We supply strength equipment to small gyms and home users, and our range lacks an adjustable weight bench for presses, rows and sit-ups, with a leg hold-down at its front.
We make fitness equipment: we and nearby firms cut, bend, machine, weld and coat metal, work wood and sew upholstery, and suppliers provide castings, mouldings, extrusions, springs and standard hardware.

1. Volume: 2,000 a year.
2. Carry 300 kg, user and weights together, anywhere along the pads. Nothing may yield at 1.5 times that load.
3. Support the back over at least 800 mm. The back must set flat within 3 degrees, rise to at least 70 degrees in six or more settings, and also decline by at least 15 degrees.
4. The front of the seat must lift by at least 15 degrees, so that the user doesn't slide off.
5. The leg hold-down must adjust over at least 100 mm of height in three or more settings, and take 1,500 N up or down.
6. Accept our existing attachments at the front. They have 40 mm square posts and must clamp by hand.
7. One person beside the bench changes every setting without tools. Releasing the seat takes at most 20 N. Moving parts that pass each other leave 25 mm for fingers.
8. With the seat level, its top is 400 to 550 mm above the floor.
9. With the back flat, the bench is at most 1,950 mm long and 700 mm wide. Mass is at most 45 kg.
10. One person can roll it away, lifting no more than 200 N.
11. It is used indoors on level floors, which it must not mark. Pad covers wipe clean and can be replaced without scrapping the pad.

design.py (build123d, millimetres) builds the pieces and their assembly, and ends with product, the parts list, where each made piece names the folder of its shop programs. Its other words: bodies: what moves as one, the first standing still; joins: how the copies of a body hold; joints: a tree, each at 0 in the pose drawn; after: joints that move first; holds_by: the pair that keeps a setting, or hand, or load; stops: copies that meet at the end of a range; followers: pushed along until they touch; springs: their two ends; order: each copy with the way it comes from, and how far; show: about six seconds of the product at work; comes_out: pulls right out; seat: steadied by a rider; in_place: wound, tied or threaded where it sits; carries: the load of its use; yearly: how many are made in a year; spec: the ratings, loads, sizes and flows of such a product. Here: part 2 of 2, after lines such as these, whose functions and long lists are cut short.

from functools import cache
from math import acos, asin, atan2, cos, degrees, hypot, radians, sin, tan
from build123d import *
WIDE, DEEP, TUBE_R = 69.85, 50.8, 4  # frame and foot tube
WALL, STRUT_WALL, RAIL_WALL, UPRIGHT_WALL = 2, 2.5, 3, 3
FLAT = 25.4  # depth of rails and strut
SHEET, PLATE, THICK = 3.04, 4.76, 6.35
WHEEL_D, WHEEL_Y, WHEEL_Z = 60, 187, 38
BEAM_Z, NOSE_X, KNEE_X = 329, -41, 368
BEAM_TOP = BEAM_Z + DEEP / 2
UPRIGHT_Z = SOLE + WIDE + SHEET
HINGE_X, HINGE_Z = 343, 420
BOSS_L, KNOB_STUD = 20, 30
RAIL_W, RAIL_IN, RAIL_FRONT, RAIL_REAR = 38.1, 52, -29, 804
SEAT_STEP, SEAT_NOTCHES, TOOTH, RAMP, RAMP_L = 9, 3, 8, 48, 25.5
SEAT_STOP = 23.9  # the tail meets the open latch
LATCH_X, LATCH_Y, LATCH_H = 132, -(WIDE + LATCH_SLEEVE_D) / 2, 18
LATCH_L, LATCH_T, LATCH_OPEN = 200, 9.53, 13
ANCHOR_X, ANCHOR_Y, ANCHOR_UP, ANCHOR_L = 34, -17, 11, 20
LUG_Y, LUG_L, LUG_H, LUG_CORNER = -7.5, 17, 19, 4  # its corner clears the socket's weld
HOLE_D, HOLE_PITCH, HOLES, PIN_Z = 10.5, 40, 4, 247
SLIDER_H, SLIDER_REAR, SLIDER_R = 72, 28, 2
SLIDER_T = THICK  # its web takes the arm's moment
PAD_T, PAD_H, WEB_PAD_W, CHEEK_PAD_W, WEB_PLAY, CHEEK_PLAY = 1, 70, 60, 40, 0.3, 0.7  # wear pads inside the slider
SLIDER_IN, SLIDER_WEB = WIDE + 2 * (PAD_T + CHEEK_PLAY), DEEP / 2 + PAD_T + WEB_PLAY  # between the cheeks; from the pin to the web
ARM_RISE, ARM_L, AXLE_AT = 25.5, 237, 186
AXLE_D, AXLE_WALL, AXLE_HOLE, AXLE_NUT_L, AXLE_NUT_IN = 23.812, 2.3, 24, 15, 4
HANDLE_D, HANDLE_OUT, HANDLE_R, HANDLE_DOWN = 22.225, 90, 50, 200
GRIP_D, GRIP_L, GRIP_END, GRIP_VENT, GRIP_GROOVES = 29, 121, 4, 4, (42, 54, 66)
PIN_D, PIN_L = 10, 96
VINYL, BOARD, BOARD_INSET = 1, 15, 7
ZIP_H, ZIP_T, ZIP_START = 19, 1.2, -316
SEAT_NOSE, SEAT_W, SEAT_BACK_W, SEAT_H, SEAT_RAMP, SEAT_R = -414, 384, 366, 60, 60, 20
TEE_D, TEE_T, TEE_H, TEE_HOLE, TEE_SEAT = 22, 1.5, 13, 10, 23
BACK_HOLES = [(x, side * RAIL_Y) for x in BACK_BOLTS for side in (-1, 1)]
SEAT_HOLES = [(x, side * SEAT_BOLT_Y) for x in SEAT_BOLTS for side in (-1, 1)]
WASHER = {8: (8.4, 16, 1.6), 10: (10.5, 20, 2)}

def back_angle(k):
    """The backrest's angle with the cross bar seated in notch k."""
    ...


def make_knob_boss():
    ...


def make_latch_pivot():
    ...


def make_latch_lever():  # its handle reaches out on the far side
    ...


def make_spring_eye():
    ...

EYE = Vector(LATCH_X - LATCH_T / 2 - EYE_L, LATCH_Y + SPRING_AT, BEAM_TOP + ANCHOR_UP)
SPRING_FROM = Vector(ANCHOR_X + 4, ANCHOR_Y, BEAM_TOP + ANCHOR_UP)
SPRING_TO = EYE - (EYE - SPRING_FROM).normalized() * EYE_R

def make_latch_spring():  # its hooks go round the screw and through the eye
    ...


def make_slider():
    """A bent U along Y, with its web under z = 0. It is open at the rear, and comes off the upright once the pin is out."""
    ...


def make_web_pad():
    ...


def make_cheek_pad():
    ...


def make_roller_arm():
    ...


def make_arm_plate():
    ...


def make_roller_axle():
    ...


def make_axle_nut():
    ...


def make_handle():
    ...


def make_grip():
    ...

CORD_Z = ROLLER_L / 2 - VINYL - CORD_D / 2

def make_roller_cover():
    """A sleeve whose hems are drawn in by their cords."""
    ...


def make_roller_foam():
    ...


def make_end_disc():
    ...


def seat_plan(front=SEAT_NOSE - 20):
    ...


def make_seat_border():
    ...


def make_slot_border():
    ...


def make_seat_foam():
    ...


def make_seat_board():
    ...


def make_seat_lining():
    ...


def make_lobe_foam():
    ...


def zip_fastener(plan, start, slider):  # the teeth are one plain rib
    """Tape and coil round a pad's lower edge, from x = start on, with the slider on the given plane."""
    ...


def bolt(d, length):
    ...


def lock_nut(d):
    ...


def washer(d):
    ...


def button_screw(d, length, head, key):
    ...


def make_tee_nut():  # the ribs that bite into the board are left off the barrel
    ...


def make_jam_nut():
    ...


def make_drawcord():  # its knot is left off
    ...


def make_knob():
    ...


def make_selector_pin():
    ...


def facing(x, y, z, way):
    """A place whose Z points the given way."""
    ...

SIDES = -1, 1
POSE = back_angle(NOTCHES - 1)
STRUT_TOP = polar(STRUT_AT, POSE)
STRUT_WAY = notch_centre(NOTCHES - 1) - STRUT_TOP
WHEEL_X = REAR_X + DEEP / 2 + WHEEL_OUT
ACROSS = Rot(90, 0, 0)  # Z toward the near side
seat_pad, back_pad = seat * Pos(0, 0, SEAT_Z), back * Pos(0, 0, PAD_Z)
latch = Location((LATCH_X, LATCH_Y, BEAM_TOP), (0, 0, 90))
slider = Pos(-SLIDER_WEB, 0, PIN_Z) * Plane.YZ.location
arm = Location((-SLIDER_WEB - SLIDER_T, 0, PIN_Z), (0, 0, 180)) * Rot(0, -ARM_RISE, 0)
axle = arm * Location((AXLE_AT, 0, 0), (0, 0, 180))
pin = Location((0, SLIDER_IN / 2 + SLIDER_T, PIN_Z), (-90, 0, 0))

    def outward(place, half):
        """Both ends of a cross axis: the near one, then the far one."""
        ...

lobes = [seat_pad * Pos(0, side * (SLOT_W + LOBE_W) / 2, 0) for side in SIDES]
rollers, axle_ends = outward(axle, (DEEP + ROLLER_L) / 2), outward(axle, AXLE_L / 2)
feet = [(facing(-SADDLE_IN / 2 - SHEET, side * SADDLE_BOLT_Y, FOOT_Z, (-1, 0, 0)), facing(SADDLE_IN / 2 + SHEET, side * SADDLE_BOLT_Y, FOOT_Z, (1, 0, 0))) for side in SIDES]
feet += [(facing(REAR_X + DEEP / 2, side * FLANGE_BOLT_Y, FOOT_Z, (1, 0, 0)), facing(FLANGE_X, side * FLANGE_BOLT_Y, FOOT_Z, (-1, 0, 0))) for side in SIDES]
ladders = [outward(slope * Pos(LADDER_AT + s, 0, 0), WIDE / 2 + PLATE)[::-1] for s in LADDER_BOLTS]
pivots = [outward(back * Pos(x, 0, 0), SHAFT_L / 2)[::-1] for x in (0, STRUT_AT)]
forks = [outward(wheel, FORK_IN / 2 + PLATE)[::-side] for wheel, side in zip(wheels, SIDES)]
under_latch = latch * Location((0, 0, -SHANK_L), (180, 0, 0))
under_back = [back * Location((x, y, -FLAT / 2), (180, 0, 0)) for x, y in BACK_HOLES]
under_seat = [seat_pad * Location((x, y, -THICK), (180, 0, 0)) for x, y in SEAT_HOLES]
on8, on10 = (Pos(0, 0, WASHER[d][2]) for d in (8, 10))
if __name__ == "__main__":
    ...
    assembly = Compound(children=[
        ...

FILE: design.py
        seat_pad * make_seat_border(),  # Seat border-1
        seat_pad * make_slot_border(),  # Slot border-1
        seat_pad * make_seat_foam(),  # Seat foam-1
        seat_pad * Pos(0, 0, VINYL) * make_seat_board(),  # Seat board-1
        seat_pad * make_seat_lining(),  # Seat lining-1
        *[place * make_lobe_foam() for place in lobes],  # Lobe foam

        seat_pad * zip_fastener(seat_plan(), ZIP_START, Plane.XZ.offset(SEAT_W / 2).shift_origin((ZIP_START, -SEAT_W / 2, ZIP_H / 2 + 1))),  # Seat zip-1
        *[pad * Pos(x, y, VINYL + BOARD - TEE_T) * make_tee_nut() for pad, holes in ((back_pad, BACK_HOLES), (seat_pad, SEAT_HOLES)) for x, y in holes],  # Tee nut
        latch * make_latch_pivot(),  # Latch pivot-1
        latch * Pos(0, LATCH_T / 2, 0) * ACROSS * make_latch_lever(),  # Latch lever-1
        Location(EYE - (0, 0, SHEET / 2), (0, 0, 180)) * make_spring_eye(),  # Spring eye-1
        facing(*SPRING_FROM, SPRING_TO - SPRING_FROM) * make_latch_spring(),  # Latch spring-1
        Location((ANCHOR_X, LUG_Y + PLATE - ANCHOR_L, BEAM_TOP + ANCHOR_UP)) * ACROSS * button_screw(5, ANCHOR_L, 9.5, 3),  # Spring screw-1
        Location((ANCHOR_X, LUG_Y, BEAM_TOP + ANCHOR_UP)) * ACROSS * make_jam_nut(),  # Jam nut-1
        Location(((DEEP + BOSS_L) / 2, 0, PIN_Z), (0, 90, 0)) * make_knob_boss(),  # Knob boss-1
        Location((DEEP / 2 + BOSS_L, 0, PIN_Z), (0, 90, 0)) * make_knob(),  # Clamp knob-1
        slider * make_slider(),  # Slider-1
        slider * make_web_pad(),  # Web pad-1
        *[face * make_cheek_pad() for face in outward(Pos(0, 0, PIN_Z), SLIDER_IN / 2 - PAD_T)],  # Cheek pad
        arm * make_roller_arm(),  # Roller arm-1
        arm * Location((ARM_L, 0, 0), (0, 90, 0)) * make_arm_plate(),  # Arm plate-1
        arm * Pos(ARM_L + THICK, 0, 0) * make_handle(),  # Handle-1
        arm * Pos(ARM_L + THICK + HANDLE_OUT, 0, -HANDLE_DOWN - GRIP_END) * make_grip(),  # Grip-1
        axle * ACROSS * make_roller_axle(),  # Roller axle-1
        *[place * make_roller_foam() for place in rollers],  # Roller foam
        *[place * make_roller_cover() for place in rollers],  # Roller cover
        *[place * Pos(0, 0, end * CORD_Z) * make_drawcord() for place in rollers for end in SIDES],  # Drawcord
        *[end * Pos(0, 0, -AXLE_NUT_IN - AXLE_NUT_L / 2) * make_axle_nut() for end in axle_ends],  # Axle nut
        *[end * Pos(0, 0, SHEET / 2) * make_end_disc() for end in axle_ends],  # End disc
        *[end * Pos(0, 0, SHEET) * button_screw(8, 25, 14, 5) for end in axle_ends],  # Roller screw
        pin * make_selector_pin(),  # Selector pin-1
        *[head * on10 * bolt(10, 75) for head, _ in feet],  # Foot bolt
        *[head * on10 * bolt(10, 100) for head, _ in ladders],  # Ladder bolt
        *[head * on10 * bolt(10, 200) for head, _ in pivots],  # Pivot bolt
        *[face * washer(10) for face in [*(face for pair in feet + ladders + pivots for face in pair), under_latch]],  # Washer M10
        *[face * on10 * lock_nut(10) for face in [*(tail for _, tail in feet + ladders + pivots), under_latch]],  # Nut M10
        *[head * on8 * bolt(8, 55) for head, _ in forks],  # Wheel bolt
        *[face * on8 * bolt(8, 45) for face in under_back],  # Back bolt
        *[face * on8 * bolt(8, 25) for face in under_seat],  # Seat bolt
        *[face * washer(8) for face in [*(face for pair in forks for face in pair), *under_back, *under_seat]],  # Washer M8
        *[tail * on8 * lock_nut(8) for _, tail in forks],  # Nut M8
    ])


def copies(name, *numbers):
    return [f"{name}-{n}" for n in numbers]


def made(material, finish, *names, **more):
    return {name: {"folder": name.lower().replace(" ", "_"), "material": material, "finish": finish, **more} for name in names}


def unit(name, material, finish, grams, *threads):
    """A bought part; each thread is (male, d, pitch, z from, z to)."""
    return {"bought": name, "material": material, "finish": finish, "grams": grams,
            "threads": [{"male": male, "d": d, "pitch": pitch, "from": [0, 0, a], "to": [0, 0, b]} for male, d, pitch, a, b in threads]}


def put(names, way=None, travel=60):
    return {"put": [names] if isinstance(names, str) else names, **({"from": list(way), "travel": travel} if way else {})}


def group(name, *steps):
    return {"group": name, "steps": list(steps)}


def bolted(size, bolt_name, way, length, washers, nut):
    """Washer and bolt go in from one side, washer and nut from the other."""
    other = [-v for v in way]
    return [put(f"Washer M{size}-{washers}", way, 20), put(bolt_name, way, length + 10), put(f"Washer M{size}-{washers + 1}", other, 30), put(f"Nut M{size}-{nut}", other, 30)]


def along(angle):
    return cos(radians(angle)), 0, sin(radians(angle))


FRONT, REAR, NEAR, FAR, BELOW, ABOVE = (-1, 0, 0), (1, 0, 0), (0, -1, 0), (0, 1, 0), (0, 0, -1), (0, 0, 1)
BOTH = (1, NEAR), (2, FAR)
STRUT_ANGLE = degrees(atan2(STRUT_WAY.Y, STRUT_WAY.X))
ROLLER_DOWN, ROLLER_UP = UPRIGHT_Z - PIN_Z + SLIDER_H / 2, BEAM_Z - DEEP / 2 - PIN_Z - SLIDER_H / 2
PIN_OUT = PIN_L - SLIDER_T
DECLINE, STRUT_FOLD = -17.9 - POSE, POSE - STRUT_ANGLE - 3.73  # the bar, lifted by its handle over the last tooth, lies on the ledge, and the bridge on the strut
BACK_STOP = 107.5  # the pads touch at 89; pushed far past its top notch, the back pad squeezes its foam until its board meets the seat

product = {
    "name": "Adjustable weight bench",
    "yearly": 2000,
    "pieces": {
        **made("mild steel S235", "#202226 paint", "Upright", "Level beam", "Knee plate", "Sloping beam", "Beam spacer", "End plate", "Socket", "Hinge post", "Post sleeve",
               "Saddle", "Rear flange", "Latch sleeve", "Latch stop", "Spring lug", "Knob boss", "U foot", "Rear foot", "Foot spacer", "Wheel lug",
               "Rail spacer", "Strut", "Strut sleeve", "Cross bar", "Seat tube", "Seat sleeve", "Seat wing",
               "Spring eye", "Roller arm", "Arm plate", "Handle", "Roller axle", "Axle nut", "End disc"),
        **made("structural steel S355", "#202226 paint", "Back rail", "Rail bridge", "Ratchet sector", "Latch lever", "Latch pivot", "Slider"),
        **made("structural steel S355", "zinc steel", "Pivot shaft"),
        **made("mild steel S235", "zinc steel", "Wheel sleeve"),
        **made("PET", "black plastic", "Web pad", "Cheek pad"),
        **made("stainless steel 304", "stainless steel", "Ladder plate", "Latch spring"),
        **made("aluminium 5052-H32", "aluminium", "Name plate"),
        **made("rubber", "#202226 rubber", "Foot cap", "Socket collar", "Grip"),
        **made("plywood", "plywood", "Back board", "Seat board"),
        **made("foam", "#1c1d20 foam", "Back foam", "Seat foam", "Lobe foam", "Roller foam"),
        # All covers are upholstery vinyl, a cloth coated with soft PVC; those of seat and rollers are cut flat, and wrapped or gathered on their foam
        **made("fabric", "#1c1d20 plastic", "Back cover", "Near border", "Far border", "Seat border", "Slot border", "Back lining", "Seat lining"),
        **made("PVC", "#1c1d20 plastic", "Seat cover", "Roller cover", set=True),
        "Drawcord": unit("braided cord 3, 400 long", "fabric", "#1c1d20 plastic", 2),
        "Back zip": unit("coil zip No. 5, 2300 long, with slider", "fabric", "#1c1d20 plastic", 40),
        "Seat zip": unit("coil zip No. 5, 900 long, with slider", "fabric", "#1c1d20 plastic", 18),
        "Clamp knob": unit("fluted knob 37, M10 x 30 stud", "PA6", "black plastic", 45, (True, 10, 1.5, 0, -KNOB_STUD)),  # its stud is steel
        "Wheel": unit("solid wheel 60 x 22, hub 26, bore 1/2 inch, plain bearing", "PA6", "black plastic", 50),
        "Bush": unit("flanged plain bush 16 x 18 x 12, flange 24, plastic", "filled pa6 with solid lubricant", "dark grey plastic", 1.2),
        "Latch bush": unit("flanged plain bush 14 x 16 x 12, flange 22, plastic", "filled pa6 with solid lubricant", "dark grey plastic", 1.1),
        "Rail plug": unit(f"ribbed plug for tube {RAIL_W} x {FLAT} x {RAIL_WALL}", "polyethylene", "black plastic", 5.3),
        "Seat plug": unit("ribbed plug for tube 50.8 x 38.1", "polyethylene", "black plastic", 10),
        "Tee nut": unit("drive-in tee nut M8 x 13, ribbed barrel", "mild steel", "zinc steel", 6.1, (False, 8, 1.25, TEE_T - TEE_H, TEE_T)),

        "Selector pin": unit("magnetic selector pin 10 x 96 with knob", "steel C45", "zinc steel", 85),
        "Wheel bolt": unit("hexagon bolt ISO 4014 M8 x 55, 8.8, plain shank", "steel 8.8", "zinc steel", 26, (True, 8, 1.25, -33, -55)),
        # Pad bolts and roller screws go in with thread locker, which is no join here
        **{name: {"bought": size, "finish": "zinc steel"} for name, size in {
            "Foot bolt": "ISO4017 M10x75", "Ladder bolt": "ISO4017 M10x100", "Pivot bolt": "ISO4017 M10x200", "Back bolt": "ISO4017 M8x45",
            "Seat bolt": "ISO4017 M8x25", "Roller screw": "ISO7380 M8x25", "Spring screw": "ISO7380 M5x20", "Jam nut": "ISO4032 M5",
            **{f"Washer M{d}": f"ISO7089 M{d}" for d in WASHER}, **{f"Nut M{d}": f"ISO10511 M{d}" for d in WASHER}}.items()},
    },

    "bodies": {  # shafts, washers and nuts at the pivots float, and are listed with one side
        "frame": ["Upright-1"],
        "back": [*copies("Back rail", 1, 2), "Rail bridge-1", *copies("Rail spacer", 1, 2, 3, 4), *copies("Rail plug", 1, 2, 3, 4),
                 "Back cover-1", "Near border-1", "Far border-1", "Back foam-1", "Back board-1", "Back lining-1", "Back zip-1", *copies("Tee nut", 1, 2, 3, 4), *copies("Back bolt", 1, 2, 3, 4),
                 *copies("Washer M8", 5, 6, 7, 8), *copies("Pivot shaft", 1, 2), *copies("Pivot bolt", 1, 2), *copies("Washer M10", 15, 16, 17, 18), *copies("Nut M10", 8, 9)],
        "strut": ["Strut-1", "Strut sleeve-1", *copies("Bush", 3, 4), "Cross bar-1"],
        "seat": ["Seat tube-1", "Seat sleeve-1", *copies("Bush", 5, 6), *copies("Seat plug", 1, 2), *copies("Seat wing", 1, 2), "Ratchet sector-1", "Seat cover-1",
                 "Seat border-1", "Slot border-1", "Seat foam-1", "Seat board-1", "Seat lining-1", "Seat zip-1", *copies("Lobe foam", 1, 2),
                 *copies("Tee nut", 5, 6, 7, 8), *copies("Seat bolt", 1, 2, 3, 4), *copies("Washer M8", 9, 10, 11, 12)],
        "latch": ["Latch pivot-1", "Latch lever-1", "Spring eye-1", "Washer M10-19", "Nut M10-10"],
        "hold-down": ["Slider-1", "Web pad-1", "Roller arm-1", "Arm plate-1", "Handle-1", "Grip-1", "Roller axle-1", *copies("Drawcord", 1, 2, 3, 4),
                      *(f"{name}-{n}" for name in ("Cheek pad", "Roller foam", "Roller cover", "Axle nut", "End disc", "Roller screw") for n in (1, 2))],
        "pin": ["Selector pin-1"],
        "knob": ["Clamp knob-1"],
        "near wheel": ["Wheel-1"],
        "far wheel": ["Wheel-2"],
    },
    "joins": [
        *([a, b, "weld"] for a, others in {  # MIG
            "Level beam-1": ["Upright-1", "Knee plate-1", "End plate-1", "Socket-1", "Hinge post-1", "Hinge post-2", "Latch sleeve-1", "Latch stop-1", "Spring lug-1"],
            "Sloping beam-1": ["Knee plate-1", "Rear flange-1", *copies("Beam spacer", 1, 2, 3)],
            "Upright-1": ["Saddle-1", "Knob boss-1"], **{f"Hinge post-{n}": [f"Post sleeve-{n}"] for n in (1, 2)}, "U foot-1": copies("Foot spacer", 1, 2),
            "Rear foot-1": [*copies("Foot spacer", 3, 4), *copies("Wheel lug", 1, 2, 3, 4)], "Strut-1": ["Strut sleeve-1", "Cross bar-1"],
            **{f"Back rail-{n}": ["Rail bridge-1", *copies("Rail spacer", 2 * n - 1, 2 * n)] for n in (1, 2)},
            "Seat tube-1": ["Seat sleeve-1", "Seat wing-1", "Seat wing-2"], "Seat wing-2": ["Ratchet sector-1"], "Latch lever-1": ["Latch pivot-1", "Spring eye-1"],
            "Roller arm-1": ["Slider-1", "Arm plate-1", "Roller axle-1"], "Roller axle-1": copies("Axle nut", 1, 2), "Arm plate-1": ["Handle-1"]}.items() for b in others),
        *([a, b, "press"] for a, others in {
            "U foot-1": copies("Foot cap", 1, 2), "Rear foot-1": copies("Foot cap", 3, 4), "Socket-1": ["Socket collar-1"], "Handle-1": ["Grip-1"],
            "Back rail-1": copies("Rail plug", 1, 2), "Back rail-2": copies("Rail plug", 3, 4), "Seat tube-1": copies("Seat plug", 1, 2),
            "Post sleeve-1": ["Bush-1"], "Post sleeve-2": ["Bush-2"], "Strut sleeve-1": copies("Bush", 3, 4), "Seat sleeve-1": copies("Bush", 5, 6),
            "Latch sleeve-1": copies("Latch bush", 1, 2), "Back board-1": copies("Tee nut", 1, 2, 3, 4), "Seat board-1": copies("Tee nut", 5, 6, 7, 8),
            "Roller axle-1": copies("Roller foam", 1, 2)}.items() for b in others),
        *([a, b, "sew"] for a, others in {
            "Back zip-1": ["Near border-1", "Far border-1", "Back lining-1"], "Back cover-1": ["Near border-1", "Far border-1"],
            "Seat zip-1": ["Seat border-1", "Seat lining-1"], "Seat border-1": ["Seat cover-1"], "Slot border-1": ["Seat cover-1", "Seat lining-1"]}.items() for b in others),
        *([f"Roller cover-{n}", cord, "tie"] for n in (1, 2) for cord in copies("Drawcord", 2 * n - 1, 2 * n)),
        *([a, b, "glue"] for a, others in {
            "Back board-1": ["Back foam-1"], "Seat board-1": ["Seat foam-1", "Lobe foam-1", "Lobe foam-2"], "Rear foot-1": ["Name plate-1"],
            "Slider-1": ["Web pad-1", *copies("Cheek pad", 1, 2)]}.items() for b in others),
    ],
    "joints": [
        {"name": "incline", "type": "hinge", "on": "frame", "moves": "back", "at": [HINGE_X, 0, HINGE_Z], "axis": NEAR, "range": [DECLINE, BACK_STOP],
         "holds_by": ["Cross bar-1", "Ladder plate-1"]},
        {"name": "strut", "type": "hinge", "on": "back", "moves": "strut", "at": [HINGE_X + STRUT_TOP.X, 0, HINGE_Z + STRUT_TOP.Y], "axis": NEAR, "range": [-133, STRUT_FOLD]},
        {"name": "latch", "type": "hinge", "on": "frame", "moves": "latch", "at": [LATCH_X, LATCH_Y, BEAM_TOP], "axis": BELOW, "range": [0, LATCH_OPEN]},
        {"name": "seat tilt", "type": "hinge", "on": "frame", "moves": "seat", "at": [HINGE_X, 0, HINGE_Z], "axis": FAR, "range": [0, SEAT_STOP],
         "holds_by": ["Latch lever-1", "Ratchet sector-1"]},
        # The magnet in its knob holds the pin to the slider
        {"name": "pin", "type": "slide", "on": "hold-down", "moves": "pin", "at": [0, 0, PIN_Z], "axis": FAR, "range": [0, PIN_OUT], "comes_out": True},
        {"name": "roller height", "type": "slide", "on": "frame", "moves": "hold-down", "at": [0, 0, PIN_Z], "axis": ABOVE, "range": [ROLLER_DOWN, ROLLER_UP],
         "after": {"pin": PIN_OUT}, "holds_by": ["Selector pin-1", "Upright-1"]},
        {"name": "knob", "type": "screw", "on": "frame", "moves": "knob", "at": [DEEP / 2, 0, PIN_Z], "axis": REAR, "pitch": 1.5, "range": [0, 360 * KNOB_STUD / 1.5], "comes_out": True},
        *({"name": name, "type": "hinge", "on": "frame", "moves": name, "at": [WHEEL_X, side * WHEEL_Y, WHEEL_Z], "axis": FAR} for name, side in (("near wheel", -1), ("far wheel", 1))),
    ],
    # The strut falls into each notch as the back rises, and the sector's ramps push the latch aside as the seat rises; to lower either, a hand holds it clear
    "followers": [{"joint": "strut", "between": ["Cross bar-1", "Ladder plate-1", "Sloping beam-1"], "toward": -1},
                  {"joint": "latch", "between": ["Latch lever-1", "Ratchet sector-1"], "toward": -1}],
    "stops": [
        {"joint": "incline", "at": DECLINE, "between": ["Cross bar-1", "Ladder plate-1"]},
        {"joint": "strut", "at": STRUT_FOLD, "between": ["Strut-1", "Rail bridge-1"]},
        {"joint": "latch", "at": 0, "between": ["Latch lever-1", "Ratchet sector-1"]},
        {"joint": "latch", "at": LATCH_OPEN, "between": ["Latch lever-1", "Latch stop-1"]},
        *({"joint": "seat tilt", "at": at, "between": ["Ratchet sector-1", "Latch lever-1"]} for at in (0, SEAT_STOP)),
        {"joint": "knob", "at": 0, "between": ["Clamp knob-1", "Knob boss-1"]},
        {"joint": "pin", "at": 0, "between": ["Selector pin-1", "Slider-1"]},
        # The slider meets the welds at both ends of the upright, a bead's width sooner
        {"joint": "roller height", "at": ROLLER_DOWN, "between": ["Slider-1", "Saddle-1"]},
        {"joint": "roller height", "at": ROLLER_UP, "between": ["Slider-1", "Level beam-1"]},
    ],
    "springs": [{"copy": "Latch spring-1", "from": ["frame", SPRING_FROM], "to": ["latch", SPRING_TO]}],
    "order": [
        put("Level beam-1"), put("Knee plate-1", REAR), put("Sloping beam-1", REAR), put(copies("Beam spacer", 1, 2, 3), NEAR, 80),
        put("End plate-1", FRONT), put("Upright-1", BELOW), put("Knob boss-1", REAR), put("Saddle-1", BELOW), put("Rear flange-1", REAR),
        put("Socket-1", ABOVE), put("Spring lug-1", ABOVE), put("Latch stop-1", ABOVE), put("Latch sleeve-1", NEAR),
        *(put(f"{name}-{n}", way) for name in ("Hinge post", "Post sleeve") for n, way in BOTH),
        *(put(f"Bush-{n}", way, 20) for n, way in BOTH), put("Latch bush-1", BELOW, 20), put("Latch bush-2", ABOVE, 20),
        group("front foot", put("U foot-1"), put(copies("Foot spacer", 1, 2), REAR), put(copies("Foot cap", 1, 2), FRONT, 80)),
        put("@front foot", BELOW, 90), *(step for n in (1, 2) for step in bolted(10, f"Foot bolt-{n}", FRONT, 75, 2 * n - 1, n)),
        group("rear foot", put("Rear foot-1"), put(copies("Foot spacer", 3, 4), REAR), put(copies("Wheel lug", 1, 2, 3, 4), REAR),
              *(put(f"Foot cap-{n + 2}", way, 80) for n, way in BOTH), put("Name plate-1", ABOVE),
              *(step for n, way in BOTH for step in (group(f"wheel {n}", put(f"Wheel-{n}"), put(f"Wheel sleeve-{n}", way, 30)), put(f"@wheel {n}", REAR))),
              *(step for n, way in BOTH for step in bolted(8, f"Wheel bolt-{n}", way, 55, 2 * n - 1, n))),
        put("@rear foot", REAR), *(step for n in (3, 4) for step in bolted(10, f"Foot bolt-{n}", REAR, 75, 2 * n - 1, n)),
        *(put(f"Ladder plate-{n}", way) for n, way in BOTH), *(step for n in (1, 2, 3) for step in bolted(10, f"Ladder bolt-{n}", FAR, 100, 2 * n + 7, n + 4)),
        group("latch", put("Latch pivot-1"), put("Latch lever-1", FAR), put("Spring eye-1", FRONT)),
        put("@latch", ABOVE, 80), put("Washer M10-19", BELOW, 30), put("Nut M10-10", BELOW, 30),
        group("anchor", put("Spring screw-1"), put("Jam nut-1", FAR, 20)), put("@anchor", NEAR, 40), put("Latch spring-1", ABOVE),
        group("seat frame", put("Seat tube-1"), put("Seat sleeve-1", NEAR, 80), *(put(f"Seat wing-{n}", way) for n, way in BOTH), put("Ratchet sector-1", BELOW),
              *(put(f"Bush-{n + 4}", way, 20) for n, way in BOTH), put("Seat plug-1", FRONT, 30), put("Seat plug-2", REAR, 30)),
        {"put": ["@seat frame"], "path": [[-80, 0, 0], [0, 0, 220]]},
        group("strut", put("Strut-1"), put("Strut sleeve-1", along(180 + STRUT_ANGLE)), put("Cross bar-1", along(STRUT_ANGLE)),
              *(put(f"Bush-{n + 2}", way, 20) for n, way in BOTH)),
        put("@strut", along(120), 100),
        group("back frame", put("Rail bridge-1"), *(put(f"Back rail-{n}", way) for n, way in BOTH), put(copies("Rail spacer", 1, 2, 3, 4), along(90 + POSE)),
              put(copies("Rail plug", 1, 3), along(180 + POSE), 30), put(copies("Rail plug", 2, 4), along(POSE), 30)),
        put("@back frame", ABOVE), put(copies("Pivot shaft", 1, 2), FAR, 200),
        *(step for n in (1, 2) for step in bolted(10, f"Pivot bolt-{n}", FAR, 200, 2 * n + 13, n + 7)),
        # Each cover is sewn inside out with its borders, zip and lining, then pulled over the foam and zipped; here its panels go on one by one
        group("back pad", put("Back board-1"), put(copies("Tee nut", 1, 2, 3, 4), along(90 + POSE), 20), put("Back foam-1", along(90 + POSE)),
              put("Back cover-1", along(90 + POSE), 80), put("Near border-1", NEAR, 170), put("Far border-1", FAR, 170),
              put("Back lining-1", BELOW), put("Back zip-1", along(POSE - 90))),
        put("@back pad", ABOVE), put(copies("Washer M8", 5, 6, 7, 8), BELOW, 10), put(copies("Back bolt", 1, 2, 3, 4), along(POSE - 90), 50),
        group("seat pad", put("Seat board-1"), put(copies("Tee nut", 5, 6, 7, 8), ABOVE, 20), put("Seat foam-1", ABOVE), put(copies("Lobe foam", 1, 2), BELOW),
              put("Seat cover-1", ABOVE, 200), put("Seat border-1", BELOW, 120), put("Slot border-1", BELOW, 120), put("Seat lining-1", BELOW), put("Seat zip-1", BELOW)),
        put("Socket collar-1", ABOVE, 25), put("@seat pad", ABOVE), put(copies("Washer M8", 9, 10, 11, 12), BELOW, 10), put(copies("Seat bolt", 1, 2, 3, 4), BELOW, 30),
        group("carrier", put("Roller arm-1"), put("Slider-1", REAR), put("Roller axle-1", NEAR, 260),
              *(put(f"Axle nut-{n}", way, 30) for n, way in BOTH), put("Arm plate-1", along(180 - ARM_RISE)), put("Handle-1", along(180 - ARM_RISE)),
              put("Web pad-1", REAR), put(copies("Cheek pad", 1, 2), REAR), put("Grip-1", along(270 - ARM_RISE), 130),
              *(step for n, way in BOTH for step in (
                  group(f"roller {n}", put(f"Roller foam-{n}"), put(f"Roller cover-{n}", way, 230), {"put": copies("Drawcord", 2 * n - 1, 2 * n), "in_place": "tied"}),
                  put(f"@roller {n}", way, 200), put(f"End disc-{n}", way, 20), put(f"Roller screw-{n}", way, 30)))),
        put("@carrier", FRONT, 80), put("Selector pin-1", FAR, 110), put("Clamp knob-1", REAR, 40),
    ],
    "show": [
        {"move": {"incline": back_angle(2) - POSE + 9, "pin": PIN_OUT}, "seconds": 1.8},
        {"move": {"incline": back_angle(2) - POSE + 0.3, "roller height": -2 * HOLE_PITCH}, "seconds": 0.7},
        {"move": {"incline": back_angle(0) - POSE + 9.1, "pin": 0}, "seconds": 1.5},
        {"move": {"incline": back_angle(0) - POSE + 0.1}, "seconds": 0.6},
        {"move": {"seat tilt": SEAT_STEP + 0.1}, "seconds": 1.4},
    ],
    "carries": [{"on": ["Back cover-1", "Seat cover-1"], "newtons": 3000}],
    "spec": {"size": [1734, 600, 498], "grams": 39900},
}
